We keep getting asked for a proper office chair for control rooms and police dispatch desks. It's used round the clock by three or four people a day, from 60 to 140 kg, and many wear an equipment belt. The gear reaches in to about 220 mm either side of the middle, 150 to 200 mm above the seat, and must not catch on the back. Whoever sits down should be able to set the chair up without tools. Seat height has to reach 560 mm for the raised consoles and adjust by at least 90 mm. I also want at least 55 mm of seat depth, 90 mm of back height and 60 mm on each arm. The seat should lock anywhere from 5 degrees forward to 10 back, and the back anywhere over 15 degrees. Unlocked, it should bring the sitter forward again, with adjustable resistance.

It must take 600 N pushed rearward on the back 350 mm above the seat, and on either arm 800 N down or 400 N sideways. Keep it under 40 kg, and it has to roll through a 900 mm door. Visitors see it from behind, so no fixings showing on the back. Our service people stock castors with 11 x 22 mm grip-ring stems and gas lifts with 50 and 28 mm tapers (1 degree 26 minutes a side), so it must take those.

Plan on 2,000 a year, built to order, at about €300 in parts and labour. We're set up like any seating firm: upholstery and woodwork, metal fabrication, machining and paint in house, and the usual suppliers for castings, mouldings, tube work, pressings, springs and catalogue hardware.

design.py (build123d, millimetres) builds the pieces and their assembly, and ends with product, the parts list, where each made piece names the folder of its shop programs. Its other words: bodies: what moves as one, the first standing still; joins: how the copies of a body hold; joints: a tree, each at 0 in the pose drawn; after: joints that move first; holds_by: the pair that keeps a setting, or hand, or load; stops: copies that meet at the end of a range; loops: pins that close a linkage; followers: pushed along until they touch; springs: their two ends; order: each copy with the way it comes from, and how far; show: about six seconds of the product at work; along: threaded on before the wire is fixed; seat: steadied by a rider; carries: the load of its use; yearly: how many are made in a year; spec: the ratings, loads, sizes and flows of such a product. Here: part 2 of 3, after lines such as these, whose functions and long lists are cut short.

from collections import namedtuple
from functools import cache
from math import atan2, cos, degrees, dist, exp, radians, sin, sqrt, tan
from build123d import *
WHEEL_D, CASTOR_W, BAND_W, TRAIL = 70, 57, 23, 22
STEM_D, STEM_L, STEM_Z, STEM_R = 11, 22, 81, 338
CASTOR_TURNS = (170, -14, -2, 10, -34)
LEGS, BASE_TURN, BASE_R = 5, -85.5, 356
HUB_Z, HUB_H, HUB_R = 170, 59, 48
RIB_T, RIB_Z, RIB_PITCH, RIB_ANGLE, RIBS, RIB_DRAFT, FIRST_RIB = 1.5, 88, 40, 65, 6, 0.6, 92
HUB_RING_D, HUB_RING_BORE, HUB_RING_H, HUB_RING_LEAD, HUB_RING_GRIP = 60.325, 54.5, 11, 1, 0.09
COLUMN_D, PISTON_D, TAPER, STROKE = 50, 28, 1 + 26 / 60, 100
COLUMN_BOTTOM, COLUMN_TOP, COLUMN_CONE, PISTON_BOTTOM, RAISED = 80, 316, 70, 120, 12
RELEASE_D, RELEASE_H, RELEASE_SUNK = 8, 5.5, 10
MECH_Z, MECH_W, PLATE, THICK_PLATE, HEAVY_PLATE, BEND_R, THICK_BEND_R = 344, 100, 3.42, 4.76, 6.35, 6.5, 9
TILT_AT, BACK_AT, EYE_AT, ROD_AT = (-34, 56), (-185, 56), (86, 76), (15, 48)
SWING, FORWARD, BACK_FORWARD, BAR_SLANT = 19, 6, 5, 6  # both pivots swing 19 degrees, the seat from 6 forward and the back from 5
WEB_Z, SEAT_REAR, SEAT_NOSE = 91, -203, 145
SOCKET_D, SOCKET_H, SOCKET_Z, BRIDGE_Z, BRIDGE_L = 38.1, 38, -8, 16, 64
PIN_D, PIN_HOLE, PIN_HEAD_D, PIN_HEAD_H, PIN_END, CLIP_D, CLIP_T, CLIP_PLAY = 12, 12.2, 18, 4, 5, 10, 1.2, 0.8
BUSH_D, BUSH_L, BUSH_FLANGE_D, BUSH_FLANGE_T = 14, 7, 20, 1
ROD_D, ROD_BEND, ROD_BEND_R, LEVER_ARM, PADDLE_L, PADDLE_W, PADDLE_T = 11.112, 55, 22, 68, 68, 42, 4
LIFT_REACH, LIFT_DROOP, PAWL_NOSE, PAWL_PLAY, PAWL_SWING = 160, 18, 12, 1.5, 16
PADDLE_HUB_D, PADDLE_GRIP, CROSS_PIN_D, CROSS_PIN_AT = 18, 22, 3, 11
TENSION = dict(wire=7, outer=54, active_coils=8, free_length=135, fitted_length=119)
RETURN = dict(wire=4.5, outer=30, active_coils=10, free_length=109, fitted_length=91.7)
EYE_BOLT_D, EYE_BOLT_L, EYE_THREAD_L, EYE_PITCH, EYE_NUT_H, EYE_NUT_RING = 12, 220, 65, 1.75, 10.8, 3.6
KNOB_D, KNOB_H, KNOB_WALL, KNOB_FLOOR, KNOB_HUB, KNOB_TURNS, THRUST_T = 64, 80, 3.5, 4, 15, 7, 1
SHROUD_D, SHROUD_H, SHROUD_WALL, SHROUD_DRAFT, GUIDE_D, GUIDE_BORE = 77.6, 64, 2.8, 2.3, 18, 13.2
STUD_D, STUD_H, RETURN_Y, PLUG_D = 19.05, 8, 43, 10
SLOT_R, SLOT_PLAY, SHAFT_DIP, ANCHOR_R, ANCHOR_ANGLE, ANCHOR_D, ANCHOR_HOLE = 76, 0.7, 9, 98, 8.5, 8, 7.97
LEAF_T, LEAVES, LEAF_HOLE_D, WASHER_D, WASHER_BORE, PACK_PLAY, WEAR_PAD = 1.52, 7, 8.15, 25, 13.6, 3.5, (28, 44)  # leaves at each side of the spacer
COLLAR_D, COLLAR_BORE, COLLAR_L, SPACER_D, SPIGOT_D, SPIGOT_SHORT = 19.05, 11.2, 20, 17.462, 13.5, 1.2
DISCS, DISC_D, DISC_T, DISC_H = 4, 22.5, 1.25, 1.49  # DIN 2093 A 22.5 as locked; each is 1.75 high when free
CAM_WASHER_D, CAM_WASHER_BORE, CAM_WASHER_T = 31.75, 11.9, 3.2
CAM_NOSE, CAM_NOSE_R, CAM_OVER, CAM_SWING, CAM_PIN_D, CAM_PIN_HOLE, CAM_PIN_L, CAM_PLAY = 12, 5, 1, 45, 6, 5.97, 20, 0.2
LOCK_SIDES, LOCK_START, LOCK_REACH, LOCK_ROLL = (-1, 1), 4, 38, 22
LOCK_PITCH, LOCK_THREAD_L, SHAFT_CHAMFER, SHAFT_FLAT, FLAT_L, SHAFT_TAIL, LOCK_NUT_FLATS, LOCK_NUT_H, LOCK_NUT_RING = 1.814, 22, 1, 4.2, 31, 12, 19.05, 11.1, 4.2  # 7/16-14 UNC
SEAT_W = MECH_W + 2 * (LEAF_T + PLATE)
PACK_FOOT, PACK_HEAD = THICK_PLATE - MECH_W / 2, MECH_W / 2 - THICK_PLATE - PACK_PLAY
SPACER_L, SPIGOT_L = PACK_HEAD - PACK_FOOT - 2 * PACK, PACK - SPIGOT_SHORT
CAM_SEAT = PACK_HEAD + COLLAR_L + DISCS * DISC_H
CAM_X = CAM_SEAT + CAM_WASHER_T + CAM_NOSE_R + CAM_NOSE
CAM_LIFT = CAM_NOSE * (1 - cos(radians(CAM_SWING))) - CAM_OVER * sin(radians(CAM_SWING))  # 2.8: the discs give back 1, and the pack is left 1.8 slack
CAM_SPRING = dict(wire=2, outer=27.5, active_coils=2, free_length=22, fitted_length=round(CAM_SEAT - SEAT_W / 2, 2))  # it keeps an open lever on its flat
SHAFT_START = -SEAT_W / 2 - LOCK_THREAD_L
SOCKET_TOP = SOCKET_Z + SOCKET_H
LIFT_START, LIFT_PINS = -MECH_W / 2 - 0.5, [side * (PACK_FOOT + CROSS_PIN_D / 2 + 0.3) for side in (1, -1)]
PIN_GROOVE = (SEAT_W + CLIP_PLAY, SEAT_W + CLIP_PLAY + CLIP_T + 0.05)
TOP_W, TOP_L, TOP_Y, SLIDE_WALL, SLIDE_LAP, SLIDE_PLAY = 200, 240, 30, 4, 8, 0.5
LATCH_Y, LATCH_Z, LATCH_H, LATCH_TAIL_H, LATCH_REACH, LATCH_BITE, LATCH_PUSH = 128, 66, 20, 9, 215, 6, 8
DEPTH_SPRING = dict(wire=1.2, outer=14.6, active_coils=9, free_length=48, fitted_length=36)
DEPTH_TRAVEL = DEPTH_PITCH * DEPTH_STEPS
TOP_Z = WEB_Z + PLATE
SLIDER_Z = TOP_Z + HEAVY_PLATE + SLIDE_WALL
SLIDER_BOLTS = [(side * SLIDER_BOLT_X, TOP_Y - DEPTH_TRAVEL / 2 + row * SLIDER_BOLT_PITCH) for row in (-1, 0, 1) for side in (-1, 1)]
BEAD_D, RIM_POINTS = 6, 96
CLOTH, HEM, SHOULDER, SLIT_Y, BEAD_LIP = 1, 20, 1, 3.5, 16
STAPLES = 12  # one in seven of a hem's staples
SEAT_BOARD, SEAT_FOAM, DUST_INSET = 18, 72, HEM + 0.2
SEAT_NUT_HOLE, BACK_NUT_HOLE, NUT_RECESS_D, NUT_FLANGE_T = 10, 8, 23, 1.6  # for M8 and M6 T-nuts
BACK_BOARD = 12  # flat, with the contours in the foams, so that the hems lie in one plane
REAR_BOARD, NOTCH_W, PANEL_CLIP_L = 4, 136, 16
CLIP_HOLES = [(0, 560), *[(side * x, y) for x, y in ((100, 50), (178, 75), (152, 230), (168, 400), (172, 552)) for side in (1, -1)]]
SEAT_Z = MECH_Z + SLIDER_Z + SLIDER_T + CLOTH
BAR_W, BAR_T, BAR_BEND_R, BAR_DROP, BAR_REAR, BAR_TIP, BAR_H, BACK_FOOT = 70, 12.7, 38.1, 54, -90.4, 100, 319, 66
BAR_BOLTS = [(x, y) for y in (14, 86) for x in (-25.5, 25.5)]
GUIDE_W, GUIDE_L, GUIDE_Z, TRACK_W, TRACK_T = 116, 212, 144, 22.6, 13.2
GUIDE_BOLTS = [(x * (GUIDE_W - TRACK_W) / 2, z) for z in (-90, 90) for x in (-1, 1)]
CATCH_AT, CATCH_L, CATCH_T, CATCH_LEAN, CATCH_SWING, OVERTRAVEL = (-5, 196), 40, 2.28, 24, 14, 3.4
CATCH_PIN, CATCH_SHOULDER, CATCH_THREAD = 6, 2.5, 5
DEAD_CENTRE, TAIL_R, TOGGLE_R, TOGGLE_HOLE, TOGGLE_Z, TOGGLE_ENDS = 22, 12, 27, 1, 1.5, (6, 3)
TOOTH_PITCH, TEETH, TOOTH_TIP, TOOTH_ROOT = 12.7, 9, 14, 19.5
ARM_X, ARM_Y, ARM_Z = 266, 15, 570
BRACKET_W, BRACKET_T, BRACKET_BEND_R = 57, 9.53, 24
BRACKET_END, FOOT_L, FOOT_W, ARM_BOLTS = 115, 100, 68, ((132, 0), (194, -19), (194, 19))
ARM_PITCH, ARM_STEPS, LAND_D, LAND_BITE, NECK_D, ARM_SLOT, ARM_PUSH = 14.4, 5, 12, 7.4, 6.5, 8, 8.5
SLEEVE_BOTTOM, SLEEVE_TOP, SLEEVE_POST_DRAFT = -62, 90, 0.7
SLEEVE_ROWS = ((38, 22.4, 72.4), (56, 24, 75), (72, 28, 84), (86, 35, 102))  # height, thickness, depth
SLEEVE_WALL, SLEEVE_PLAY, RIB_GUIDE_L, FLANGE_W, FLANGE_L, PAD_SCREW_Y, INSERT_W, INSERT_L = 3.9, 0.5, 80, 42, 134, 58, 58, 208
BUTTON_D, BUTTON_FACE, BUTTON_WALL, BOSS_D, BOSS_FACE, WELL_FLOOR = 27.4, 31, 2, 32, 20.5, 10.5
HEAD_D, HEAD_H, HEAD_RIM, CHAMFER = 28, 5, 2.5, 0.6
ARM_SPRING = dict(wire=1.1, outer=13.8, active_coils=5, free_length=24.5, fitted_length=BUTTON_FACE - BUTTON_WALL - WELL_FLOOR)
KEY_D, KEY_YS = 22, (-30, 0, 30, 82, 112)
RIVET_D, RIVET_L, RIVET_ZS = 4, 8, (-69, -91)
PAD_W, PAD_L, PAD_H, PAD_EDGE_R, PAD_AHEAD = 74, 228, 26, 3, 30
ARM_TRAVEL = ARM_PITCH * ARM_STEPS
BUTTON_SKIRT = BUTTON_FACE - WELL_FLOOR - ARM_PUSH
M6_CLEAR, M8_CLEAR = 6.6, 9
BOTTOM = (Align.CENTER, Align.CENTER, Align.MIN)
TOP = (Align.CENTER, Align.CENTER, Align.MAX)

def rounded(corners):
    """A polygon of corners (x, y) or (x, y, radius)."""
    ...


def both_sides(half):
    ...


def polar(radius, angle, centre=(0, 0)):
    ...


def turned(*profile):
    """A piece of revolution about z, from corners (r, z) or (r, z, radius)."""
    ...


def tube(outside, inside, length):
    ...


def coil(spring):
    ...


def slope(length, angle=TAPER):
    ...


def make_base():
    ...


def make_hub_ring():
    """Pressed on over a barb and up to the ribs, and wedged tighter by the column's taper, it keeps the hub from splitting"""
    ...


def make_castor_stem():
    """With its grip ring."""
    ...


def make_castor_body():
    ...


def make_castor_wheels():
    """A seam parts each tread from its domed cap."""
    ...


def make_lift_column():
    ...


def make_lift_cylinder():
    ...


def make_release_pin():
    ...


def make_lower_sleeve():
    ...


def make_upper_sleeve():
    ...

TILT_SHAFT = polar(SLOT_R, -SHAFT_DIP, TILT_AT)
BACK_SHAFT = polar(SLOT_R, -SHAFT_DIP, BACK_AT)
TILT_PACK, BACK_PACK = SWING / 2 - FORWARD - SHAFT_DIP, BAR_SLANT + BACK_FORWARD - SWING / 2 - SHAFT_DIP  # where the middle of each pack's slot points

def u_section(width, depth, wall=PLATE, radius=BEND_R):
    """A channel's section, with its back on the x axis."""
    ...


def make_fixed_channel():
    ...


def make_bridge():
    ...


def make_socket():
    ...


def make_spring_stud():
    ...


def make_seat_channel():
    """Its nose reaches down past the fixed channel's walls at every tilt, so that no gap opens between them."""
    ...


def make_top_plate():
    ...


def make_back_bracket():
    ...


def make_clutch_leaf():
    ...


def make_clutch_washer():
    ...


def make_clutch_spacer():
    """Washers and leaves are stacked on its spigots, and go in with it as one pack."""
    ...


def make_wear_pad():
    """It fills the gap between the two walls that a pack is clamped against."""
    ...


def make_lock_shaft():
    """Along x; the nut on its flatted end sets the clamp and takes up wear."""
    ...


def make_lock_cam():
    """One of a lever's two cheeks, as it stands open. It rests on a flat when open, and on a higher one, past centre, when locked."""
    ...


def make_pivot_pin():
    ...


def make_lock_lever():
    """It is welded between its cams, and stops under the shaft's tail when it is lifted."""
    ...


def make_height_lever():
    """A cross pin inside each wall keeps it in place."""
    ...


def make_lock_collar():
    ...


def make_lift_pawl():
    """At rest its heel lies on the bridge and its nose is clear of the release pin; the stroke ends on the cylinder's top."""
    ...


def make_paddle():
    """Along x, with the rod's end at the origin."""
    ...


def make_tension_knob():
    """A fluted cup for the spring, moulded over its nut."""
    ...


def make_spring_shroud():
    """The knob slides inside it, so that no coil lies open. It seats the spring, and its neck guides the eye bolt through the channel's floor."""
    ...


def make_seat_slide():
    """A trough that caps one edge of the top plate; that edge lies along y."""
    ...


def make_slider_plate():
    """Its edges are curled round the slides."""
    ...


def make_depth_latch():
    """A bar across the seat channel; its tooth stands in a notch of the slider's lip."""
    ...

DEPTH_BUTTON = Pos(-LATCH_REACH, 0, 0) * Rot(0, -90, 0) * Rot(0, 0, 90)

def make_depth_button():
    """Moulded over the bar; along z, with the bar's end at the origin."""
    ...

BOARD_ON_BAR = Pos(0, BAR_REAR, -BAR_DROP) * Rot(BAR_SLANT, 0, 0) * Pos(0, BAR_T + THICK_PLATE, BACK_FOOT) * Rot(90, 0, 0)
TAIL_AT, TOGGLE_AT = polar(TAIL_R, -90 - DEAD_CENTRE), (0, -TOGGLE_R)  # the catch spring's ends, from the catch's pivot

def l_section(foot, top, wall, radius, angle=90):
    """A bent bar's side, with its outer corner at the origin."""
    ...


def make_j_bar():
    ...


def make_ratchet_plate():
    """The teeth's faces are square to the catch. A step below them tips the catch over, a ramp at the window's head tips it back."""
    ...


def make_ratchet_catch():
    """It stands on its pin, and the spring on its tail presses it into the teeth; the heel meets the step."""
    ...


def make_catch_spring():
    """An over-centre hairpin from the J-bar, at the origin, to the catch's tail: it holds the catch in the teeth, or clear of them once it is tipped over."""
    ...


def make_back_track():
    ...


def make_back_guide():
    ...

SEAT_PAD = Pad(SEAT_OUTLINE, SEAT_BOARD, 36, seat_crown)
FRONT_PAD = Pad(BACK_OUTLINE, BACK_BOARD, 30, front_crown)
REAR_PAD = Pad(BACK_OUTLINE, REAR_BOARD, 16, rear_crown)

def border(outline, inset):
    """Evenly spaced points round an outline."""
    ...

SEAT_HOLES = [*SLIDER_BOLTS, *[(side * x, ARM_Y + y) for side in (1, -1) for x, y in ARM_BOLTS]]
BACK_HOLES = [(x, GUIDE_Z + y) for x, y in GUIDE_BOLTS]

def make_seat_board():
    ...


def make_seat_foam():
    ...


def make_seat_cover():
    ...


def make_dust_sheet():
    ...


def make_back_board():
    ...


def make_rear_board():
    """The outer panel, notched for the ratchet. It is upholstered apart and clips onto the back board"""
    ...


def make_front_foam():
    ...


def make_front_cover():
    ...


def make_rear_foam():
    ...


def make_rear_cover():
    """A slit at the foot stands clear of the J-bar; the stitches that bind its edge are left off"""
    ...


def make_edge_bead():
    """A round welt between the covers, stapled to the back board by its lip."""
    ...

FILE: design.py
# ---------------------------------------------------------------- arms; +x is outward

def make_arm_bracket():
    foot = SEAT_Z - CLOTH - BRACKET_T - ARM_Z
    with BuildPart() as bracket:
        with BuildSketch(Plane.XZ):
            add(l_section(ARM_X + BRACKET_T / 2 - BRACKET_END - FOOT_L / 2, ARM_TRAVEL + 14 - foot, BRACKET_T, BRACKET_BEND_R).mirror(Plane.YZ).translate((BRACKET_T / 2, foot)))
        extrude(amount=BRACKET_W / 2, both=True)
        with BuildSketch(Plane.XY.offset(foot)), Locations((BRACKET_END + FOOT_L / 2 - ARM_X, 0)):
            RectangleRounded(FOOT_L, FOOT_W, 5)
        extrude(amount=BRACKET_T)
        with BuildSketch(Plane.YZ), Locations((0, ARM_TRAVEL / 2)):  # a row of holes linked by a slot
            Rectangle(ARM_SLOT, ARM_TRAVEL)
            with GridLocations(0, ARM_PITCH, 1, ARM_STEPS + 1):
                Circle(LAND_D / 2 + 0.2)
        extrude(amount=BRACKET_T, both=True, mode=Mode.SUBTRACT)
        with Locations(*[(x - ARM_X, y, foot) for x, y in ARM_BOLTS]):
            Cylinder(M8_CLEAR / 2, BRACKET_T, align=BOTTOM, mode=Mode.SUBTRACT)
        with Locations(Plane.YZ), Locations(*[(0, z) for z in RIVET_ZS]):
            Cylinder(RIVET_D / 2, BRACKET_T, mode=Mode.SUBTRACT)
    return bracket.part


def sleeve_body(wall):
    """A drafted post that flares under the pad."""
    rows = [*SLEEVE_ROWS, (SLEEVE_TOP, SLEEVE_ROWS[-1][1] + 0.2, SLEEVE_ROWS[-1][2] + 0.2)]
    with BuildPart() as body:
        for z, thick, deep in rows:
            with BuildSketch(Plane.XY.offset(z)):
                RectangleRounded(thick - 2 * wall, deep - 2 * wall, thick / 2 - 2.6 - wall)
        loft(ruled=True)
        post = extrude(body.faces().sort_by(Axis.Z)[0], rows[0][0] - SLEEVE_BOTTOM, mode=Mode.PRIVATE).solid()
        add(post.draft(post.faces().sort_by(Axis.Z)[1:-1], -Plane.XY.offset(rows[0][0]), SLEEVE_POST_DRAFT))
    return body.part


def sleeve_room():
    """The hollow of a sleeve as moulded, with six ribs"""
    bottom, stock = SLEEVE_BOTTOM, 2 * slope(RIB_GUIDE_L, RIB_DRAFT)
    with BuildPart() as room:
        add(sleeve_body(SLEEVE_WALL))
        with BuildSketch(Plane.XY.offset(bottom)):
            Rectangle(4.4, FLANGE_L)
            with GridLocations(0, 38, 1, 2):
                Rectangle(FLANGE_W, 4.4)
        extrude(amount=SLEEVE_TOP - bottom, taper=RIB_DRAFT, mode=Mode.SUBTRACT)
        with BuildSketch(Plane.XY.offset(bottom)):
            Rectangle(BRACKET_T + SLEEVE_PLAY - stock, BRACKET_W + SLEEVE_PLAY - stock)
        extrude(amount=SLEEVE_TOP - bottom, taper=-RIB_DRAFT)
    return room.part


def make_arm_sleeve(broached=True):
    """Its ribs are broached to slide on the bracket."""
    bottom, flange = SLEEVE_BOTTOM, SLEEVE_ROWS[-1][0]
    with BuildPart() as sleeve:
        add(sleeve_body(0))
        with BuildSketch(Plane.XY.offset(SLEEVE_TOP)):
            RectangleRounded(FLANGE_W, FLANGE_L, 14)
        extrude(amount=flange - SLEEVE_TOP, taper=1)
        with BuildSketch(Plane.YZ.offset(WELL_FLOOR - 2)):
            Circle(BOSS_D / 2)
        extrude(amount=BOSS_FACE - WELL_FLOOR + 2, taper=1)
        with BuildSketch(Plane.YZ.offset(WELL_FLOOR)):
            Circle(BUTTON_D / 2 + 0.2)
        extrude(amount=BOSS_FACE - WELL_FLOOR, taper=-0.6, mode=Mode.SUBTRACT)
        with BuildSketch(Plane.YZ.offset(-WELL_FLOOR)):  # seat of the plunger's head
            Circle(HEAD_D / 2 + 0.3)
        extrude(amount=-2, mode=Mode.SUBTRACT)
        add(sleeve_room(), mode=Mode.SUBTRACT)
        if broached:
            with Locations((0, 0, bottom)):
                Box(BRACKET_T + SLEEVE_PLAY, BRACKET_W + SLEEVE_PLAY, SLEEVE_TOP - bottom, align=BOTTOM, mode=Mode.SUBTRACT)
        for side, d in ((1, NECK_D), (-1, LAND_D)):
            with BuildSketch(Plane.YZ):
                Circle(d / 2 + 0.15)
            extrude(amount=side * BOSS_FACE, mode=Mode.SUBTRACT)
        with Locations((0, -PAD_SCREW_Y, flange), (0, PAD_SCREW_Y, flange)):
            Cylinder(M6_CLEAR / 2, SLEEVE_TOP - flange, align=BOTTOM, mode=Mode.SUBTRACT)
    return sleeve.part


def make_arm_plunger():
    """Domed head, locking land and neck along z, which points outward; the neck's end is knurled."""
    head, land, end = -WELL_FLOOR, LAND_BITE - BRACKET_T / 2, BUTTON_FACE - BUTTON_WALL
    with BuildPart() as plunger:
        with BuildSketch(Plane.XZ):
            with BuildLine():
                TangentArc((0, head - HEAD_H), (HEAD_D / 2, head - HEAD_RIM), tangent=(1, 0))
                Polyline((HEAD_D / 2, head - HEAD_RIM), (HEAD_D / 2, head), (LAND_D / 2, head), (LAND_D / 2, land - CHAMFER), (LAND_D / 2 - CHAMFER, land),
                         (NECK_D / 2, land), (NECK_D / 2, end - CHAMFER), (NECK_D / 2 - CHAMFER, end), (0, end), (0, head - HEAD_H))
            make_face()
        revolve()
    return plunger.part


def make_arm_button():
    """A cap whose face is at z = 0; its skirt ends the stroke on the floor of the well."""
    r, wall, skirt = BUTTON_D / 2, BUTTON_WALL, -BUTTON_SKIRT
    return turned((0, 0), (0, -wall), (NECK_D / 2 - 0.04, -wall), (NECK_D / 2 - 0.04, -wall - 6), (NECK_D / 2 + 0.2, skirt + 0.5), (5.2, skirt + 0.5), (5.4, -wall), (r - wall - 0.2, -wall, 0.5),
                  (r - wall + 0.2, skirt), (r, skirt), (r - 0.2, 0, 2))


def make_pad_insert():
    """A tapped plate, keyed into the foam by a row of holes"""
    with BuildPart() as insert:
        with BuildSketch():
            with Locations((0, PAD_AHEAD - 2)):
                RectangleRounded(INSERT_W, INSERT_L, 16)
            with Locations(*[(0, y) for y in KEY_YS]):
                Circle(KEY_D / 2, mode=Mode.SUBTRACT)
            with Locations((0, -PAD_SCREW_Y), (0, PAD_SCREW_Y)):
                Circle(3, mode=Mode.SUBTRACT)
        extrude(amount=HEAVY_PLATE)
    return insert.part


def pad_body():
    rear, front = PAD_AHEAD - PAD_L / 2, PAD_AHEAD + PAD_L / 2
    with BuildPart() as pad:
        with BuildSketch():
            add(rounded(both_sides([(PAD_W / 2, rear, 12), (PAD_W / 2, front, 30)])))
        extrude(amount=PAD_H + 2, taper=4)
        with BuildSketch(Plane.YZ):
            with BuildLine():
                top = ThreePointArc((rear, PAD_H - 2), (0, PAD_H), (front, PAD_H - 12))
                Polyline(top @ 1, (front, 0), (rear, 0), top @ 0)
            make_face()
        extrude(amount=PAD_W, both=True, mode=Mode.INTERSECT)
        fillet(pad.faces().sort_by(Axis.Z)[-1].edges(), 7)
        fillet(pad.faces().sort_by(Axis.Z)[0].edges(), PAD_EDGE_R)
    return pad.part


def make_arm_pad():
    with BuildPart() as pad:
        add(pad_body())
        add(make_pad_insert(), mode=Mode.SUBTRACT)
        with Locations((0, -PAD_SCREW_Y), (0, PAD_SCREW_Y)):
            Cylinder(3, HEAVY_PLATE, align=BOTTOM, mode=Mode.SUBTRACT)
    return pad.part


# ---------------------------------------------------------------- standard parts

def screw(d, length, head_d, head_h, key, button=False):
    head = [(head_d / 2, 0.5), (head_d / 2 - 0.5, 0.4 * head_h), (0.3 * head_d, head_h)] if button else [(head_d / 2, head_h, 0.7)]
    with BuildPart() as piece:
        add(turned((0, -length), (d / 2 - 0.6, -length), (d / 2, 0.6 - length), (d / 2, 0), (head_d / 2, 0), *head, (0, head_h)))
        with BuildSketch(Plane.XY.offset(head_h)):
            RegularPolygon(key / 2, 6, major_radius=False)
        extrude(amount=-0.55 * head_h, mode=Mode.SUBTRACT)
    return piece.part


def nut(d, flats, height, collar=0):
    with BuildPart() as piece:
        with BuildSketch():
            RegularPolygon(flats / 2, 6, major_radius=False)
        extrude(amount=height)
        Cylinder(flats / 2 - 0.6, height + collar, align=BOTTOM)
        Hole(d / 2)
    return piece.part


def make_knob_nut(collar=0):
    return nut(EYE_BOLT_D, 18, EYE_NUT_H, collar)


def tee_nut(d, length, flange):
    """Without the prongs that keep it from turning"""
    return turned((d / 2, -length), (d / 2 + 1, -length), (d / 2 + 1, 0), (flange / 2, 0), (flange / 2, NUT_FLANGE_T), (d / 2, NUT_FLANGE_T))


def dowel(d, length):
    return turned((0, 0), (d / 2 - 0.6, 0), (d / 2, 0.6), (d / 2, length - 0.6), (d / 2 - 0.6, length), (0, length))


def make_disc_spring():
    return turned((COLLAR_BORE / 2, 0), (DISC_D / 2, DISC_H - DISC_T), (DISC_D / 2, DISC_H), (COLLAR_BORE / 2, DISC_T))


def make_catch_pin():
    """A shoulder screw, with its shoulder's foot at the origin."""
    with BuildPart() as pin:
        add(screw(CATCH_THREAD, CATCH_SHOULDER + 6, 10, 1.5, 3).moved(Pos(0, 0, CATCH_SHOULDER)))
        Cylinder(CATCH_PIN / 2, CATCH_SHOULDER, align=BOTTOM)
    return pin.part


def make_panel_clip():
    r = BACK_NUT_HOLE / 2 + 0.04
    return turned((0, -PANEL_CLIP_L), (r - 2, -PANEL_CLIP_L), (r, 3 - PANEL_CLIP_L), (r, 0), (9.5, 0), (9.5, NUT_FLANGE_T), (0, NUT_FLANGE_T))


def make_arm_rivet():
    return turned((0, -RIVET_L), (RIVET_D / 2, -RIVET_L), (RIVET_D / 2, 0), (3.6, 0), (3.3, 2.4, 2), (0, 2.4))


def make_pivot_bush():
    r, t = BUSH_FLANGE_D / 2, BUSH_FLANGE_T
    return turned((PIN_D / 2, t - BUSH_L), (BUSH_D / 2, t - BUSH_L), (BUSH_D / 2, 0), (r, 0), (r, t), (PIN_D / 2, t))


def make_pin_clip():
    with BuildPart() as clip:
        with BuildSketch():
            Circle(CLIP_D)
            Circle(CLIP_D / 2, mode=Mode.SUBTRACT)
            Rectangle(CLIP_D, 0.85 * CLIP_D, align=(Align.MIN, Align.CENTER), mode=Mode.SUBTRACT)
        extrude(amount=CLIP_T)
    return clip.part


def make_eye_bolt():
    with BuildPart() as bolt:
        Cylinder(EYE_BOLT_D / 2, EYE_BOLT_L, align=TOP)
        Cylinder(12.5, 14, rotation=(0, 90, 0))
        Cylinder(PIN_D / 2, 14, rotation=(0, 90, 0), mode=Mode.SUBTRACT)
    return bolt.part


def make_staple(length):
    with BuildPart() as staple:
        with BuildSketch(Plane.XZ), Locations((0, 0.5)):
            add(u_section(9, length, 0.5, 0.1), rotation=180)
        extrude(amount=0.6, both=True)
    return staple.part


def staple_places(pad, first=0):
    """On the hem, in a row along it."""
    points = border(pad.outline, HEM / 2)
    return [Pos(0, 0, -CLOTH / 2) * Plane(points[i], x_dir=points[i + 1] - points[i], z_dir=(0, 0, -1)).location for i in range(first, RIM_POINTS, RIM_POINTS // STAPLES)]


# ---------------------------------------------------------------- places

MECH = Pos(0, 0, MECH_Z)
SEAT = Pos(0, 0, SEAT_Z)
BACK = MECH * Pos(0, *BACK_AT) * Rot(-BAR_SLANT, 0, 0)

BOARD = BACK * BOARD_ON_BAR
FRONT, REAR = BOARD * Rot(0, 180, 0), BOARD * Pos(0, 0, 3 * CLOTH)
GUIDE, CATCH = BOARD * Pos(0, GUIDE_Z), BOARD * Pos(*CATCH_AT)
ACROSS = Plane.YZ.location
FLIP = Rot(180, 0, 0)
ARMS = [Pos(ARM_X, ARM_Y, ARM_Z), Pos(-ARM_X, ARM_Y, ARM_Z) * Rot(0, 0, 180)]
PADS = [Pos(side * ARM_X, ARM_Y, ARM_Z + SLEEVE_TOP) for side in (1, -1)]
CASTORS = [Pos(*polar(STEM_R, BASE_TURN + 360 / LEGS * i), STEM_Z) * Rot(0, 0, turn) for i, turn in enumerate(CASTOR_TURNS)]

AXLES = [castor * Pos(0, -TRAIL, WHEEL_D / 2 - STEM_Z) for castor in CASTORS]
PACKS = [MECH * Pos(0, *TILT_AT) * Rot(TILT_PACK, 0, 0), BACK * Rot(BACK_PACK, 0, 0)]
SHAFTS = [MECH * Pos(0, *TILT_SHAFT) * Rot(0, 0, 180), MECH * Pos(0, *BACK_SHAFT)]
CAMS = [shaft * Pos(CAM_X, 0, 0) * Rot(0, CAM_SWING, 0) for shaft in SHAFTS]
LOCKS = [cam * Pos(0, 0, -ROD_D) * Rot(LOCK_ROLL, 0, 0) for cam in CAMS]
LIFT = MECH * Pos(0, *ROD_AT) * Rot(-LIFT_DROOP, 0, 0)
PADDLES = [at * Pos(*polar(LEVER_ARM, ROD_BEND, (reach, 0))) * Rot(0, 0, ROD_BEND) for at, reach in zip((*LOCKS, LIFT), (LOCK_REACH, LOCK_REACH, LIFT_REACH))]
PINS = [MECH * Pos(-SEAT_W / 2, *at) * ACROSS for at in (TILT_AT, BACK_AT, EYE_AT)]
SHROUD = MECH * Pos(0, EYE_AT[0], 0)
TENSION_SEAT = SHROUD * Pos(0, 0, -SHROUD_WALL - TENSION["fitted_length"])
KNOB = TENSION_SEAT * Pos(0, 0, -THRUST_T - KNOB_FLOOR)
RETURN_FOOT = BACK * Pos(0, RETURN_Y, -BAR_DROP)
RETURN_HEAD = Pos(0, RETURN_FOOT.position.Y + slope(RETURN["fitted_length"], BAR_SLANT / 2), MECH_Z + WEB_Z)
RETURN_SEAT = RETURN_FOOT * Rot(BAR_SLANT / 2, 0, 0) * Pos(0, 0, slope(RETURN["outer"] / 2, BAR_SLANT / 2))
LATCH = MECH * Pos(0, LATCH_Y, LATCH_Z)
DEPTH_SEAT = LATCH * Pos(SEAT_W / 2 - PLATE - DEPTH_SPRING["fitted_length"], 0, 0)
LEAF_X, WASHER_X = ([(PACK_FOOT + PACK_HEAD - LEAF_T) / 2 + side * (SPACER_L / 2 + (2 * i + first) * LEAF_T) for side in (-1, 1) for i in range(LEAVES)] for first in (1.5, 0.5))
TOGGLE = CATCH * Pos(*TOGGLE_AT, TOGGLE_Z) * Rot(0, 0, degrees(atan2(TAIL_AT[1] - TOGGLE_AT[1], TAIL_AT[0])))
STAPLE_ROWS = [*[SEAT * at for at in staple_places(SEAT_PAD)], *[FRONT * at for at in staple_places(FRONT_PAD)],
               *[FRONT * Pos(0, 0, -CLOTH) * at for at in staple_places(FRONT_PAD, 4)]]
PANEL_STAPLES = [REAR * at for at in staple_places(REAR_PAD, 2) if abs(at.position.X) > NOTCH_W / 2 + 10 or at.position.Y > GUIDE_Z]


if __name__ == "__main__":
    stem, castor, wheels = make_castor_stem(), make_castor_body(), make_castor_wheels()
    leaf, washer, spacer, anchor, wear_pad = make_clutch_leaf(), make_clutch_washer(), make_clutch_spacer(), dowel(ANCHOR_D, MECH_W), make_wear_pad()
    pin, clip, bush, stud = make_pivot_pin(), make_pin_clip(), make_pivot_bush(), make_spring_stud()
    shaft, lock, cam, collar, paddle = make_lock_shaft(), make_lock_lever(), make_lock_cam(), make_lock_collar(), make_paddle()
    disc, cam_washer, cam_spring, cam_pin = make_disc_spring(), tube(CAM_WASHER_D, CAM_WASHER_BORE, CAM_WASHER_T), coil(CAM_SPRING), dowel(CAM_PIN_D, CAM_PIN_L)
    lock_nut, stop_nut = nut(ROD_D, LOCK_NUT_FLATS, LOCK_NUT_H, LOCK_NUT_RING), make_knob_nut(EYE_NUT_RING)
    cross_pin, slide, track = tube(CROSS_PIN_D, 1.8, PADDLE_HUB_D), make_seat_slide(), make_back_track()
    staple, panel_staple, panel_clip, rivet = make_staple(12), make_staple(4), make_panel_clip(), make_arm_rivet()
    seat_nut, back_nut = tee_nut(8, 15, 22), tee_nut(6, 9, 19)
    slider_screw, arm_screw, bar_screw = screw(8, 20, 13, 8, 6), screw(8, 25, 13, 8, 6), screw(8, 16, 13, 8, 6)
    guide_screw, pad_screw = screw(6, 30, 10.5, 3.3, 4, button=True), screw(6, 10, 10.5, 3.3, 4, button=True)
    bracket, sleeve, plunger, button, arm_spring = make_arm_bracket(), make_arm_sleeve(), make_arm_plunger(), make_arm_button(), coil(ARM_SPRING)
    insert, pad = make_pad_insert(), make_arm_pad()
    assembly = Compound(children=[
        Rot(0, 0, BASE_TURN) * make_base(),  # Base-1
        Pos(0, 0, HUB_Z - HUB_H - HUB_RING_H) * make_hub_ring(),  # Hub ring-1
        *[at * stem for at in CASTORS],  # Castor stem
        *[at * castor for at in CASTORS],  # Castor body
        *[at * wheels for at in AXLES],  # Castor wheels
        Pos(0, 0, HUB_Z) * make_lift_column(),  # Lift column-1
        MECH * Pos(0, 0, SOCKET_Z) * make_lift_cylinder(),  # Lift cylinder-1
        MECH * Pos(0, 0, SOCKET_TOP) * make_release_pin(),  # Release pin-1
        Pos(0, 0, HUB_Z) * make_lower_sleeve(),  # Lower sleeve-1
        Pos(0, 0, COLUMN_TOP) * make_upper_sleeve(),  # Upper sleeve-1
        MECH * make_fixed_channel(),  # Fixed channel-1
        MECH * Pos(0, 0, SOCKET_Z) * make_socket(),  # Socket-1
        MECH * Pos(0, 0, BRIDGE_Z) * make_bridge(),  # Bridge-1
        LIFT * make_height_lever(),  # Height lever-1
        MECH * Pos(0, *ROD_AT) * ACROSS * make_lift_pawl(),  # Lift pawl-1
        *[LIFT * Pos(x, 0, -PADDLE_HUB_D / 2) * cross_pin for x in LIFT_PINS],  # Lever pin
        MECH * make_seat_channel(),  # Seat channel-1
        MECH * Pos(0, TOP_Y, TOP_Z) * make_top_plate(),  # Top plate-1
        BACK * make_back_bracket(),  # Back bracket-1
        *[at * stud for at in (RETURN_FOOT, RETURN_HEAD * FLIP)],  # Spring stud
        RETURN_SEAT * coil(RETURN),  # Return spring-1
        *[at * Rot(0, 0, turn) * Pos(MECH_W / 2, 0, 0) * ACROSS * bush for at in PACKS for turn in (0, 180)],  # Pivot bush
        *[at * pin for at in PINS],  # Pivot pin
        *[at * Pos(0, 0, PIN_GROOVE[0]) * Rot(0, 0, 90) * clip for at in PINS],  # Pin clip
        *[at * Pos(side * (x + LEAF_T / 2) - LEAF_T / 2, 0, 0) * ACROSS * leaf for at, side in zip(PACKS, LOCK_SIDES) for x in LEAF_X],  # Clutch leaf
        *[at * Pos(-MECH_W / 2, *polar(ANCHOR_R, a)) * ACROSS * anchor for at in PACKS for a in (-ANCHOR_ANGLE, ANCHOR_ANGLE)],  # Leaf pin
        *[at * Pos(x, 0, 0) * ACROSS * washer for at in SHAFTS for x in WASHER_X],  # Clutch washer
        *[at * Pos((PACK_FOOT + PACK_HEAD) / 2, 0, 0) * ACROSS * spacer for at in SHAFTS],  # Clutch spacer
        *[at * Pos(PLATE - SEAT_W / 2, 0, 0) * ACROSS * wear_pad for at in SHAFTS],  # Wear pad
        *[at * shaft for at in SHAFTS],  # Lock shaft
        *[at * Pos(-SEAT_W / 2, 0, 0) * ACROSS * FLIP * cam_washer for at in SHAFTS],  # Nut washer
        *[at * Pos(-SEAT_W / 2 - CAM_WASHER_T, 0, 0) * ACROSS * FLIP * lock_nut for at in SHAFTS],  # Lock nut
        *[at * Pos(PACK_HEAD, 0, 0) * ACROSS * collar for at in SHAFTS],  # Lock collar
        *[at * Pos(PACK_HEAD + COLLAR_L + (i + i % 2) * DISC_H, 0, 0) * ACROSS * Rot(180 * (i % 2), 0, 0) * disc for at in SHAFTS for i in range(DISCS)],  # Disc spring
        *[at * Pos(SEAT_W / 2, 0, 0) * ACROSS * cam_spring for at in SHAFTS],  # Cam spring
        *[at * Pos(CAM_SEAT, 0, 0) * ACROSS * cam_washer for at in SHAFTS],  # Cam washer
        *[at * Pos(0, side * (ROD_D + THICK_PLATE + CAM_PLAY) / 2, 0) * Rot(90, 0, 0) * cam for at in CAMS for side in (-1, 1)],  # Lock cam
        *[at * Pos(0, CAM_PIN_L / 2, 0) * Rot(90, 0, 0) * cam_pin for at in CAMS],  # Cam pin
        *[at * lock for at in LOCKS],  # Lock lever
        *[at * paddle for at in PADDLES],  # Paddle
        *[at * Pos(-CROSS_PIN_AT, 0, -PADDLE_HUB_D / 2) * cross_pin for at in PADDLES],  # Paddle pin
        MECH * Pos(0, *EYE_AT) * make_eye_bolt(),  # Eye bolt-1
        SHROUD * make_spring_shroud(),  # Spring shroud-1
        TENSION_SEAT * coil(TENSION),  # Tension spring-1
        KNOB * Pos(0, 0, KNOB_FLOOR) * tube(52, 35, THRUST_T),  # Thrust washer-1
        KNOB * make_tension_knob(),  # Tension knob-1
        KNOB * make_knob_nut(),  # Knob nut-1
        *[KNOB * Pos(0, 0, z) * FLIP * stop_nut for z in (0, KNOB_HUB + KNOB_TURNS * EYE_PITCH + EYE_NUT_H + EYE_NUT_RING)],  # Stop nut
        *[MECH * Pos(0, TOP_Y, TOP_Z + HEAVY_PLATE / 2) * Rot(0, 0, turn) * Pos(TOP_W / 2, 0, 0) * slide for turn in (0, 180)],  # Seat slide
        LATCH * Rot(90, 0, 0) * make_depth_latch(),  # Depth latch-1
        DEPTH_SEAT * ACROSS * coil(DEPTH_SPRING),  # Depth spring-1
        LATCH * Rot(90, 0, 0) * DEPTH_BUTTON * make_depth_button(),  # Depth button-1
        MECH * Pos(0, 0, SLIDER_Z) * make_slider_plate(),  # Slider plate-1
        *[MECH * Pos(x, y, SLIDER_Z) * FLIP * slider_screw for x, y in SLIDER_BOLTS],  # Slider screw
        SEAT * make_seat_board(),  # Seat board-1
        *[SEAT * Pos(x, y, SEAT_BOARD - NUT_FLANGE_T) * seat_nut for x, y in SEAT_HOLES],  # Seat nut
        SEAT * make_seat_foam(),  # Seat foam-1
        SEAT * make_seat_cover(),  # Seat cover-1
        SEAT * Pos(0, 0, -CLOTH) * make_dust_sheet(),  # Dust sheet-1
        *[at * staple for at in STAPLE_ROWS],  # Staple
        BACK * make_j_bar(),  # J-bar-1
        *[BACK * Pos(x, y, -BAR_DROP - THICK_PLATE) * FLIP * bar_screw for x, y in BAR_BOLTS],  # Bar screw
        CATCH * Pos(0, 0, THICK_PLATE) * FLIP * make_catch_pin(),  # Catch pin-1
        CATCH * Pos(0, 0, THICK_PLATE - (CATCH_SHOULDER + CATCH_T) / 2) * make_ratchet_catch(),  # Ratchet catch-1
        TOGGLE * make_catch_spring(),  # Catch spring-1
        GUIDE * make_ratchet_plate(),  # Ratchet plate-1
        *[GUIDE * Pos(x, 0, THICK_PLATE) * track for x, _ in GUIDE_BOLTS[:2]],  # Back track
        GUIDE * Pos(0, 0, THICK_PLATE + TRACK_T) * make_back_guide(),  # Back guide-1
        *[GUIDE * Pos(x, z, THICK_PLATE + TRACK_T + PLATE) * guide_screw for x, z in GUIDE_BOLTS],  # Guide screw
        *[FRONT * Pos(x, y, BACK_BOARD - NUT_FLANGE_T) * back_nut for x, y in BACK_HOLES],  # Back nut
        FRONT * make_back_board(),  # Back board-1
        FRONT * make_front_foam(),  # Front foam-1
        FRONT * make_front_cover(),  # Front cover-1
        REAR * make_rear_board(),  # Rear board-1
        *[REAR * Pos(x, y, REAR_BOARD - NUT_FLANGE_T) * panel_clip for x, y in CLIP_HOLES],  # Panel clip
        *[at * panel_staple for at in PANEL_STAPLES],  # Panel staple
        REAR * make_rear_foam(),  # Rear foam-1
        REAR * make_rear_cover(),  # Rear cover-1
        BOARD * Pos(0, 0, CLOTH) * make_edge_bead(),  # Edge bead-1
        *[at * bracket for at in ARMS],  # Arm bracket
        *[at * Pos(BRACKET_T / 2, 0, z) * ACROSS * rivet for at in ARMS for z in RIVET_ZS],  # Arm rivet
        *[SEAT * Pos(x, y, -CLOTH - BRACKET_T) * FLIP * arm_screw for x, y in SEAT_HOLES[len(SLIDER_BOLTS):]],  # Arm screw
        *[at * sleeve for at in ARMS],  # Arm sleeve
        *[at * ACROSS * plunger for at in ARMS],  # Arm plunger
        *[at * Pos(WELL_FLOOR, 0, 0) * ACROSS * arm_spring for at in ARMS],  # Arm spring
        *[at * Pos(BUTTON_FACE, 0, 0) * ACROSS * button for at in ARMS],  # Arm button
        *[at * insert for at in PADS],  # Pad insert
        *[at * pad for at in PADS],  # Arm pad

        *[at * Pos(0, y, SLEEVE_ROWS[-1][0] - SLEEVE_TOP) * FLIP * pad_screw for at in PADS for y in (-PAD_SCREW_Y, PAD_SCREW_Y)],  # Pad screw
    ])


def made(name, material, finish, **words):
    return {name: {"folder": name.lower().replace(" ", "_").replace("-", "_"), "material": material, "finish": finish, **words}}

def bought(name, what, finish=None, material=None, **words):
    return {name: {"bought": what, **({"finish": finish, "material": material} if finish else {}), **words}}


def thread(male, d, pitch, start, end):
    return [{"male": male, "d": d, "pitch": pitch, "from": [0, 0, start], "to": [0, 0, end]}]


def copies(name, *numbers):
    """Copies first to last."""
    return [f"{name}-{i}" for i in range(numbers[0], numbers[-1] + 1)]


def spot(place, *offset):
    return [round(v, 3) for v in (place * Pos(*offset) if offset else place).position]


def way(place, *direction):
    return [round(v, 5) for v in (place * Pos(*direction)).position - place.position]


def put(names, direction=None, travel=None, **words):
    return {"put": names if isinstance(names, list) else [names], **({"from": list(direction), "travel": travel} if direction else {}), **words}


def fit_paddle(i):
    return put(f"Paddle-{i}", way(PADDLES[i - 1], *RIGHT), 30), put(f"Paddle pin-{i}", way(PADDLES[i - 1], *DOWN), 20)


def stack(i, at):
    """A clutch pack is stacked on its spacer, outward on both sides."""
    first = (i - 1) * len(LEAF_X) + 1
    return [put(f"Clutch spacer-{i}"), *[put(f"Clutch {name}-{first + k}", way(at, *(LEFT if k < LEAVES else RIGHT)), 25) for k in range(len(LEAF_X)) for name in ("washer", "leaf")]]


STEEL, STRONG, NYLON, BLACK, ZINC, PLASTIC, CLOTH_BLACK = "mild steel S235", "structural steel S355", "PA6-GF30", "black paint", "zinc steel", "#17181a plastic", "#161317 fabric"
CASTOR, GAS_LIFT = "twin-wheel castor 70 mm, 11 x 22 grip-ring stem, 75 kg", "locking gas lift, 100 mm stroke, class 4, 50 and 28 mm tapers"
UP, DOWN, RIGHT, LEFT, AHEAD, BEHIND = (0, 0, 1), (0, 0, -1), (1, 0, 0), (-1, 0, 0), (0, 1, 0), (0, -1, 0)
BAR_UP, BAR_DOWN, BAR_BEHIND = (way(BACK, *d) for d in (UP, DOWN, BEHIND))
BACK_TRAVEL = (TEETH - 1) * TOOTH_PITCH
ARM_PLAY = (LAND_D - NECK_D) / 2 + 0.2
LOCK_NAMES, ARM_NAMES = ("tilt lock", "back lock"), ("right", "left")
TILT_LEAVES, BACK_LEAVES = (copies("Clutch leaf", i * len(LEAF_X) + 1, (i + 1) * len(LEAF_X)) for i in (0, 1))
TILT_WASHERS, BACK_WASHERS = (copies("Clutch washer", i * len(WASHER_X) + 1, (i + 1) * len(WASHER_X)) for i in (0, 1))
SEAT_NUTS, PANEL_CLIPS, REAR_STAPLES = copies("Seat nut", 1, len(SEAT_HOLES)), copies("Panel clip", 1, len(CLIP_HOLES)), copies("Panel staple", 1, len(PANEL_STAPLES))
HARD_WASHER, SPRING_PIN = "hardened clamping washer 7/16 inch, 1-1/4 x 1/8", "spring pin ISO 8752 3 x 18"

product = {
    "name": "High-back swivel task chair",
    "yearly": 2000,
    "pieces": {  # every screw has a nylon locking patch
        **made("Base", NYLON, PLASTIC),
        **made("Hub ring", STRONG, "blackened steel"),
        **bought("Castor stem", CASTOR, "blackened steel", "steel"),
        **bought("Castor body", CASTOR, PLASTIC, "PA6", grams=45),
        **bought("Castor wheels", CASTOR, PLASTIC, "PA6", grams=80),
        **bought("Lift column", GAS_LIFT, BLACK, "steel", grams=550),
        **bought("Lift cylinder", GAS_LIFT, "blackened steel", "steel", grams=560),
        **bought("Release pin", GAS_LIFT, "white plastic", "acetal (POM)"),
        **made("Lower sleeve", "PP", PLASTIC),
        **made("Upper sleeve", "PP", PLASTIC),
        **made("Fixed channel", STRONG, BLACK),
        **made("Socket", STEEL, BLACK),
        **made("Bridge", STRONG, BLACK),
        **made("Height lever", STRONG, BLACK),
        **made("Lift pawl", STEEL, BLACK),
        **bought("Lever pin", SPRING_PIN, "blackened steel", "spring steel"),
        **made("Seat channel", STRONG, BLACK),
        **made("Top plate", STRONG, BLACK),
        **made("Back bracket", STRONG, BLACK),
        **made("Spring stud", STEEL, BLACK),
        **made("Return spring", "spring steel", "blackened steel"),
        **bought("Pivot bush", "flanged PTFE-lined bush ISO 3547 12 x 14 x 7", ZINC, "steel"),
        **made("Pivot pin", "cold-heading steel C10C", "blackened steel"),
        **bought("Pin clip", "DIN6799 10"),
        **made("Clutch leaf", "steel DC01", "blackened steel"),
        **bought("Leaf pin", "hardened dowel pin ISO 8734 8 x 100", "steel", "steel"),
        **made("Clutch washer", "steel DC01", "blackened steel"),
        **made("Clutch spacer", "free-cutting steel 11SMnPb30", "blackened steel"),
        **made("Wear pad", "steel DC01", BLACK),
        **made("Lock shaft", "steel C45", "blackened steel", threads=[{"male": True, "d": ROD_D, "pitch": LOCK_PITCH, "from": [SHAFT_START, 0, 0], "to": [SHAFT_START + LOCK_THREAD_L, 0, 0]}]),
        **bought("Nut washer", HARD_WASHER, "blackened steel", "steel"),
        **bought("Lock nut", "heavy nylon-insert nut 7/16-14 UNC", ZINC, "steel", threads=thread(False, ROD_D, LOCK_PITCH, 0, LOCK_NUT_H + LOCK_NUT_RING)),
        **made("Lock collar", STEEL, "blackened steel"),
        **bought("Disc spring", "disc spring washer DIN 2093 A 22.5", "blackened steel", "spring steel"),
        **made("Cam spring", "spring steel", "blackened steel"),
        **bought("Cam washer", HARD_WASHER, "blackened steel", "steel"),
        **made("Lock cam", STRONG, "blackened steel"),
        **bought("Cam pin", "ISO2338 6x20"),
        **made("Lock lever", STRONG, "blackened steel"),
        **made("Paddle", NYLON, PLASTIC),
        **bought("Paddle pin", SPRING_PIN, "blackened steel", "spring steel"),
        **bought("Eye bolt", "eye bolt DIN 444 B M12 x 220, plain shank", ZINC, "steel", threads=thread(True, EYE_BOLT_D, EYE_PITCH, EYE_THREAD_L - EYE_BOLT_L, -EYE_BOLT_L)),
        **made("Spring shroud", "PA6", PLASTIC),
        **made("Tension spring", "spring steel", "blackened steel"),
        **bought("Thrust washer", "thrust washer AS 3552", "steel", "steel"),
        **made("Tension knob", NYLON, PLASTIC),
        **bought("Knob nut", "ISO4032 M12"),
        **bought("Stop nut", "ISO7040 M12"),
        **made("Seat slide", "acetal (POM)", PLASTIC),
        **made("Depth latch", STRONG, "blackened steel"),
        **made("Depth spring", "spring steel", "blackened steel"),
        **made("Depth button", "PA6", PLASTIC),
        **made("Slider plate", STRONG, BLACK),
        **bought("Slider screw", "ISO4762 M8x20"),
        **made("Seat board", "plywood", "plywood"),
        **bought("Seat nut", "pronged T-nut M8 x 15", ZINC, "steel", threads=thread(False, 8, 1.25, -15, NUT_FLANGE_T)),
        **made("Seat foam", "foam", "#e4d9a8 foam"),
        **made("Seat cover", "fabric", CLOTH_BLACK),
        **made("Dust sheet", "fabric", CLOTH_BLACK),
        **bought("Staple", "upholstery staple 9 x 12", "blackened steel", "steel"),
        **made("J-bar", STRONG, BLACK),
        **bought("Bar screw", "ISO4762 M8x16"),
        **bought("Catch pin", "low-head shoulder screw 6 x 2.5, M5 x 6", "blackened steel", "steel", threads=thread(True, CATCH_THREAD, 0.8, 0, -6)),
        **made("Catch spring", "spring steel", "blackened steel", flexible=True),
        **made("Ratchet catch", STRONG, ZINC),
        **made("Ratchet plate", STRONG, ZINC),
        **made("Back track", "acetal (POM)", "white plastic"),
        **made("Back guide", STEEL, ZINC),
        **bought("Guide screw", "ISO7380 M6x30"),
        **bought("Back nut", "pronged T-nut M6 x 9", ZINC, "steel", threads=thread(False, 6, 1, -9, NUT_FLANGE_T)),
        **made("Back board", "plywood", "plywood"),
        **made("Front foam", "foam", "#e4d9a8 foam"),
        **made("Front cover", "fabric", CLOTH_BLACK),
        **made("Rear board", "plywood", "plywood"),
        **bought("Panel clip", "fir-tree panel clip 8 x 16", PLASTIC, "PA6"),
        **bought("Panel staple", "upholstery staple 9 x 4", "blackened steel", "steel"),
        **made("Rear foam", "foam", "#3a3a3c foam"),
        **made("Rear cover", "fabric", CLOTH_BLACK),
        **bought("Edge bead", "vinyl welt 6 mm with a stapling lip, cut from the roll", "#141416 plastic", "TPE"),
        **made("Arm bracket", STRONG, BLACK),
        **bought("Arm rivet", "knurled round-head drive pin ISO 8746 4 x 8", "blackened steel", "steel"),
        **bought("Arm screw", "ISO4762 M8x25"),
        **made("Arm sleeve", NYLON, PLASTIC),
        **made("Arm plunger", "free-cutting steel 11SMnPb30", "blackened steel"),
        **made("Arm spring", "spring steel", "blackened steel"),
        **made("Arm button", "PA6", PLASTIC),
        **made("Pad insert", STEEL, "blackened steel"),
        **made("Arm pad", "foam", "#202022 foam"),  # dense self-skinning urethane
        **bought("Pad screw", "ISO7380 M6x10"),
    },
    "bodies": {
        "base": ["Base-1"],
        **{f"castor {i}": [f"Castor body-{i}"] for i in range(1, LEGS + 1)},
        **{f"wheels {i}": [f"Castor wheels-{i}"] for i in range(1, LEGS + 1)},
        "fixed channel": ["Lift cylinder-1", "Fixed channel-1", "Socket-1", "Bridge-1", "Spring shroud-1", "Tension spring-1", *copies("Pivot bush", 1, 2),
                          *TILT_LEAVES, *copies("Leaf pin", 1, 2)],
        "release pin": ["Release pin-1"],
        "height lever": ["Height lever-1", "Lift pawl-1", "Paddle-3", "Paddle pin-3", *copies("Lever pin", 1, 2)],
        "seat channel": ["Seat channel-1", "Top plate-1", "Spring stud-2", "Depth spring-1", *copies("Pivot pin", 1, 3), *copies("Pin clip", 1, 3),
                         *TILT_WASHERS, *BACK_WASHERS, *copies("Disc spring", 1, 2 * DISCS),
                         *[f"{name}-{i}" for i in (1, 2) for name in ("Seat slide", "Clutch spacer", "Wear pad", "Lock shaft", "Nut washer", "Lock nut", "Lock collar", "Cam spring", "Cam pin")]],
        **{name: [f"Lock lever-{i}", *copies("Lock cam", 2 * i - 1, 2 * i), f"Paddle-{i}", f"Paddle pin-{i}"] for i, name in enumerate(LOCK_NAMES, 1)},
        **{f"{name} washer": [f"Cam washer-{i}"] for i, name in enumerate(LOCK_NAMES, 1)},
        "eye bolt": ["Eye bolt-1", *copies("Stop nut", 1, 2)],
        "knob": ["Tension knob-1", "Knob nut-1", "Thrust washer-1"],
        "depth latch": ["Depth latch-1", "Depth button-1"],
        "seat": ["Slider plate-1", "Seat board-1", "Seat foam-1", "Seat cover-1", "Dust sheet-1", *copies("Slider screw", 1, 6), *SEAT_NUTS,
                 *copies("Staple", 1, STAPLES), *copies("Arm bracket", 1, 2), *copies("Arm rivet", 1, 4), *copies("Arm screw", 1, 6)],
        "back bar": ["Back bracket-1", "Spring stud-1", "Return spring-1", "J-bar-1", "Catch pin-1", "Catch spring-1", *copies("Bar screw", 1, 4), *copies("Pivot bush", 3, 4),
                     *BACK_LEAVES, *copies("Leaf pin", 3, 4)],
        "catch": ["Ratchet catch-1"],
        "back": ["Back board-1", "Ratchet plate-1", "Back guide-1", "Front foam-1", "Front cover-1", "Rear board-1", "Rear foam-1", "Rear cover-1", "Edge bead-1",
                 *copies("Back track", 1, 2), *copies("Guide screw", 1, 4), *copies("Back nut", 1, 4), *copies("Staple", STAPLES + 1, 3 * STAPLES), *PANEL_CLIPS, *REAR_STAPLES],
        **{f"{side} arm": [f"Arm sleeve-{i}", f"Arm spring-{i}", f"Pad insert-{i}", f"Arm pad-{i}", *copies("Pad screw", 2 * i - 1, 2 * i)] for i, side in enumerate(ARM_NAMES, 1)},
        **{f"{side} button": [f"Arm plunger-{i}", f"Arm button-{i}"] for i, side in enumerate(ARM_NAMES, 1)},
    },
    "joins": [
        *[[stem, "Base-1", "press"] for stem in copies("Castor stem", 1, LEGS)],  # the grip ring springs against its socket
        ["Lift column-1", "Base-1", "press"], ["Lift cylinder-1", "Socket-1", "press"],  # self-holding tapers, which the sitter's weight sets
        ["Hub ring-1", "Base-1", "press"], ["Hub ring-1", "Base-1", "snap"], ["Lower sleeve-1", "Base-1", "rests"], ["Upper sleeve-1", "Lift column-1", "rests"],
        # MIG fillets, but plug welds behind the studs and spot welds on the wear pads
        *[[a, b, "weld"] for a, b in (("Socket-1", "Fixed channel-1"), ("Socket-1", "Bridge-1"), ("Bridge-1", "Fixed channel-1"),
                                      ("Lift pawl-1", "Height lever-1"), ("Top plate-1", "Seat channel-1"), ("Spring stud-1", "Back bracket-1"),
                                      ("Spring stud-2", "Seat channel-1"), ("Wear pad-1", "Seat channel-1"), ("Wear pad-2", "Seat channel-1"))],
        *[join for i in (1, 2) for join in ([f"Lock cam-{2 * i - 1}", f"Lock lever-{i}", "weld"], [f"Lock cam-{2 * i}", f"Lock lever-{i}", "weld"],
                                            [f"Cam pin-{i}", f"Lock shaft-{i}", "press"], [f"Lever pin-{i}", "Height lever-1", "press"])],
        *[[f"{name}-{i}", "Fixed channel-1" if i < 3 else "Back bracket-1", "press"] for name in ("Pivot bush", "Leaf pin") for i in range(1, 5)],
        *[join for i in (1, 2, 3) for join in ([f"Pivot pin-{i}", "Seat channel-1", "press"], [f"Pin clip-{i}", f"Pivot pin-{i}", "snap"])],
        *[[f"Paddle pin-{i}", name, "press"] for i, rod in enumerate(("Lock lever-1", "Lock lever-2", "Height lever-1"), 1) for name in (f"Paddle-{i}", rod)],
        ["Tension knob-1", "Knob nut-1", "overmould"], ["Depth button-1", "Depth latch-1", "overmould"],
        *[[t, "Seat board-1", "press"] for t in SEAT_NUTS], *[[t, "Back board-1", "press"] for t in copies("Back nut", 1, 4)],
        *[[a, b, "glue"] for a, b in (("Seat foam-1", "Seat board-1"), ("Seat cover-1", "Seat foam-1"), ("Dust sheet-1", "Seat board-1"), ("Front foam-1", "Back board-1"),
                                      ("Front cover-1", "Front foam-1"), ("Rear foam-1", "Rear board-1"), ("Rear cover-1", "Rear foam-1"))],
        *[[clip, board, "press"] for clip in PANEL_CLIPS for board in ("Rear board-1", "Back board-1")],
        *[[f"Arm rivet-{i}", f"Arm bracket-{(i + 1) // 2}", "press"] for i in range(1, 5)],
        *[[f"Arm button-{i}", f"Arm plunger-{i}", "press"] for i in (1, 2)], *[[f"Arm pad-{i}", f"Pad insert-{i}", "overmould"] for i in (1, 2)],
    ],
    "joints": [
        *[{"name": f"castor {i}", "type": "hinge", "on": "base", "moves": f"castor {i}", "at": spot(at), "axis": UP} for i, at in enumerate(CASTORS, 1)],
        *[{"name": f"wheels {i}", "type": "hinge", "on": f"castor {i}", "moves": f"wheels {i}", "at": spot(at), "axis": way(at, *RIGHT)} for i, at in enumerate(AXLES, 1)],
        {"name": "lift", "type": "turn-slide", "on": "base", "moves": "fixed channel", "at": [0, 0, COLUMN_TOP], "axis": UP, "range": [-RAISED, STROKE - RAISED],
         "holds_by": ["Lift column-1", "Lift cylinder-1"]},  # the gas that is shut in between them holds it
        {"name": "height lever", "type": "hinge", "on": "fixed channel", "moves": "height lever", "at": spot(LIFT), "axis": RIGHT, "range": [0, PAWL_SWING], "holds_by": "hand"},
        {"name": "release pin", "type": "slide", "on": "fixed channel", "moves": "release pin", "at": spot(MECH, 0, 0, SOCKET_TOP), "axis": DOWN, "range": [0, RELEASE_H]},
        {"name": "tilt", "type": "hinge", "on": "fixed channel", "moves": "seat channel", "at": spot(PACKS[0]), "axis": RIGHT, "range": [-FORWARD, SWING - FORWARD],
         "after": {"tilt lock": CAM_SWING}, "holds_by": [TILT_WASHERS[1], TILT_LEAVES[0]]},
        {"name": "back angle", "type": "hinge", "on": "seat channel", "moves": "back bar", "at": spot(BACK), "axis": RIGHT, "range": [-BACK_FORWARD, SWING - BACK_FORWARD],
         "after": {"back lock": CAM_SWING}, "holds_by": [BACK_WASHERS[1], BACK_LEAVES[0]]},
        *[joint for i, (name, at, shaft) in enumerate(zip(LOCK_NAMES, CAMS, SHAFTS), 1) for joint in (
            {"name": name, "type": "hinge", "on": "seat channel", "moves": name, "at": spot(at), "axis": way(at, *BEHIND), "range": [0, CAM_SWING],
             "holds_by": [f"Cam washer-{i}", f"Lock cam-{2 * i}"]},
            {"name": f"{name} washer", "type": "slide", "on": "seat channel", "moves": f"{name} washer", "at": spot(shaft, CAM_SEAT, 0, 0), "axis": way(shaft, *RIGHT),
             "range": [-0.04, CAM_LIFT]})],
        {"name": "eye bolt", "type": "hinge", "on": "seat channel", "moves": "eye bolt", "at": spot(MECH, 0, *EYE_AT), "axis": RIGHT, "range": [-8.8, 4.8], "after": {"tilt lock": CAM_SWING}},
        {"name": "tension", "type": "screw", "on": "eye bolt", "moves": "knob", "at": spot(KNOB), "axis": UP, "pitch": EYE_PITCH, "range": [0, 360 * KNOB_TURNS]},
        {"name": "depth latch", "type": "slide", "on": "seat channel", "moves": "depth latch", "at": spot(LATCH), "axis": RIGHT, "range": [0, LATCH_PUSH]},
        {"name": "seat depth", "type": "slide", "on": "seat channel", "moves": "seat", "at": spot(MECH, 0, TOP_Y, SLIDER_Z), "axis": AHEAD, "range": [0, DEPTH_TRAVEL],
         "after": {"depth latch": LATCH_PUSH}, "holds_by": ["Depth latch-1", "Slider plate-1"]},
        # these are the ranges while the catch clicks; 1 mm higher its spring snaps it over, to 33 degrees, and the back slides down to the ramp
        {"name": "catch", "type": "hinge", "on": "back bar", "moves": "catch", "at": spot(CATCH), "axis": BEHIND, "range": [0, CATCH_SWING]},
        {"name": "back height", "type": "slide", "on": "back bar", "moves": "back", "at": spot(GUIDE), "axis": UP, "range": [0, BACK_TRAVEL + OVERTRAVEL],
         "holds_by": ["Ratchet catch-1", "Ratchet plate-1"]},
        *[joint for i, (side, at) in enumerate(zip(ARM_NAMES, ARMS), 1) for joint in (
            {"name": f"{side} arm", "type": "slide", "on": "seat", "moves": f"{side} arm", "at": spot(at), "axis": UP, "range": [-ARM_PLAY, ARM_TRAVEL + ARM_PLAY],
             "after": {f"{side} button": ARM_PUSH}, "holds_by": [f"Arm plunger-{i}", f"Arm bracket-{i}"]},
            {"name": f"{side} button", "type": "slide", "on": f"{side} arm", "moves": f"{side} button", "at": spot(at), "axis": way(at, *LEFT), "range": [0, ARM_PUSH]})],
    ],
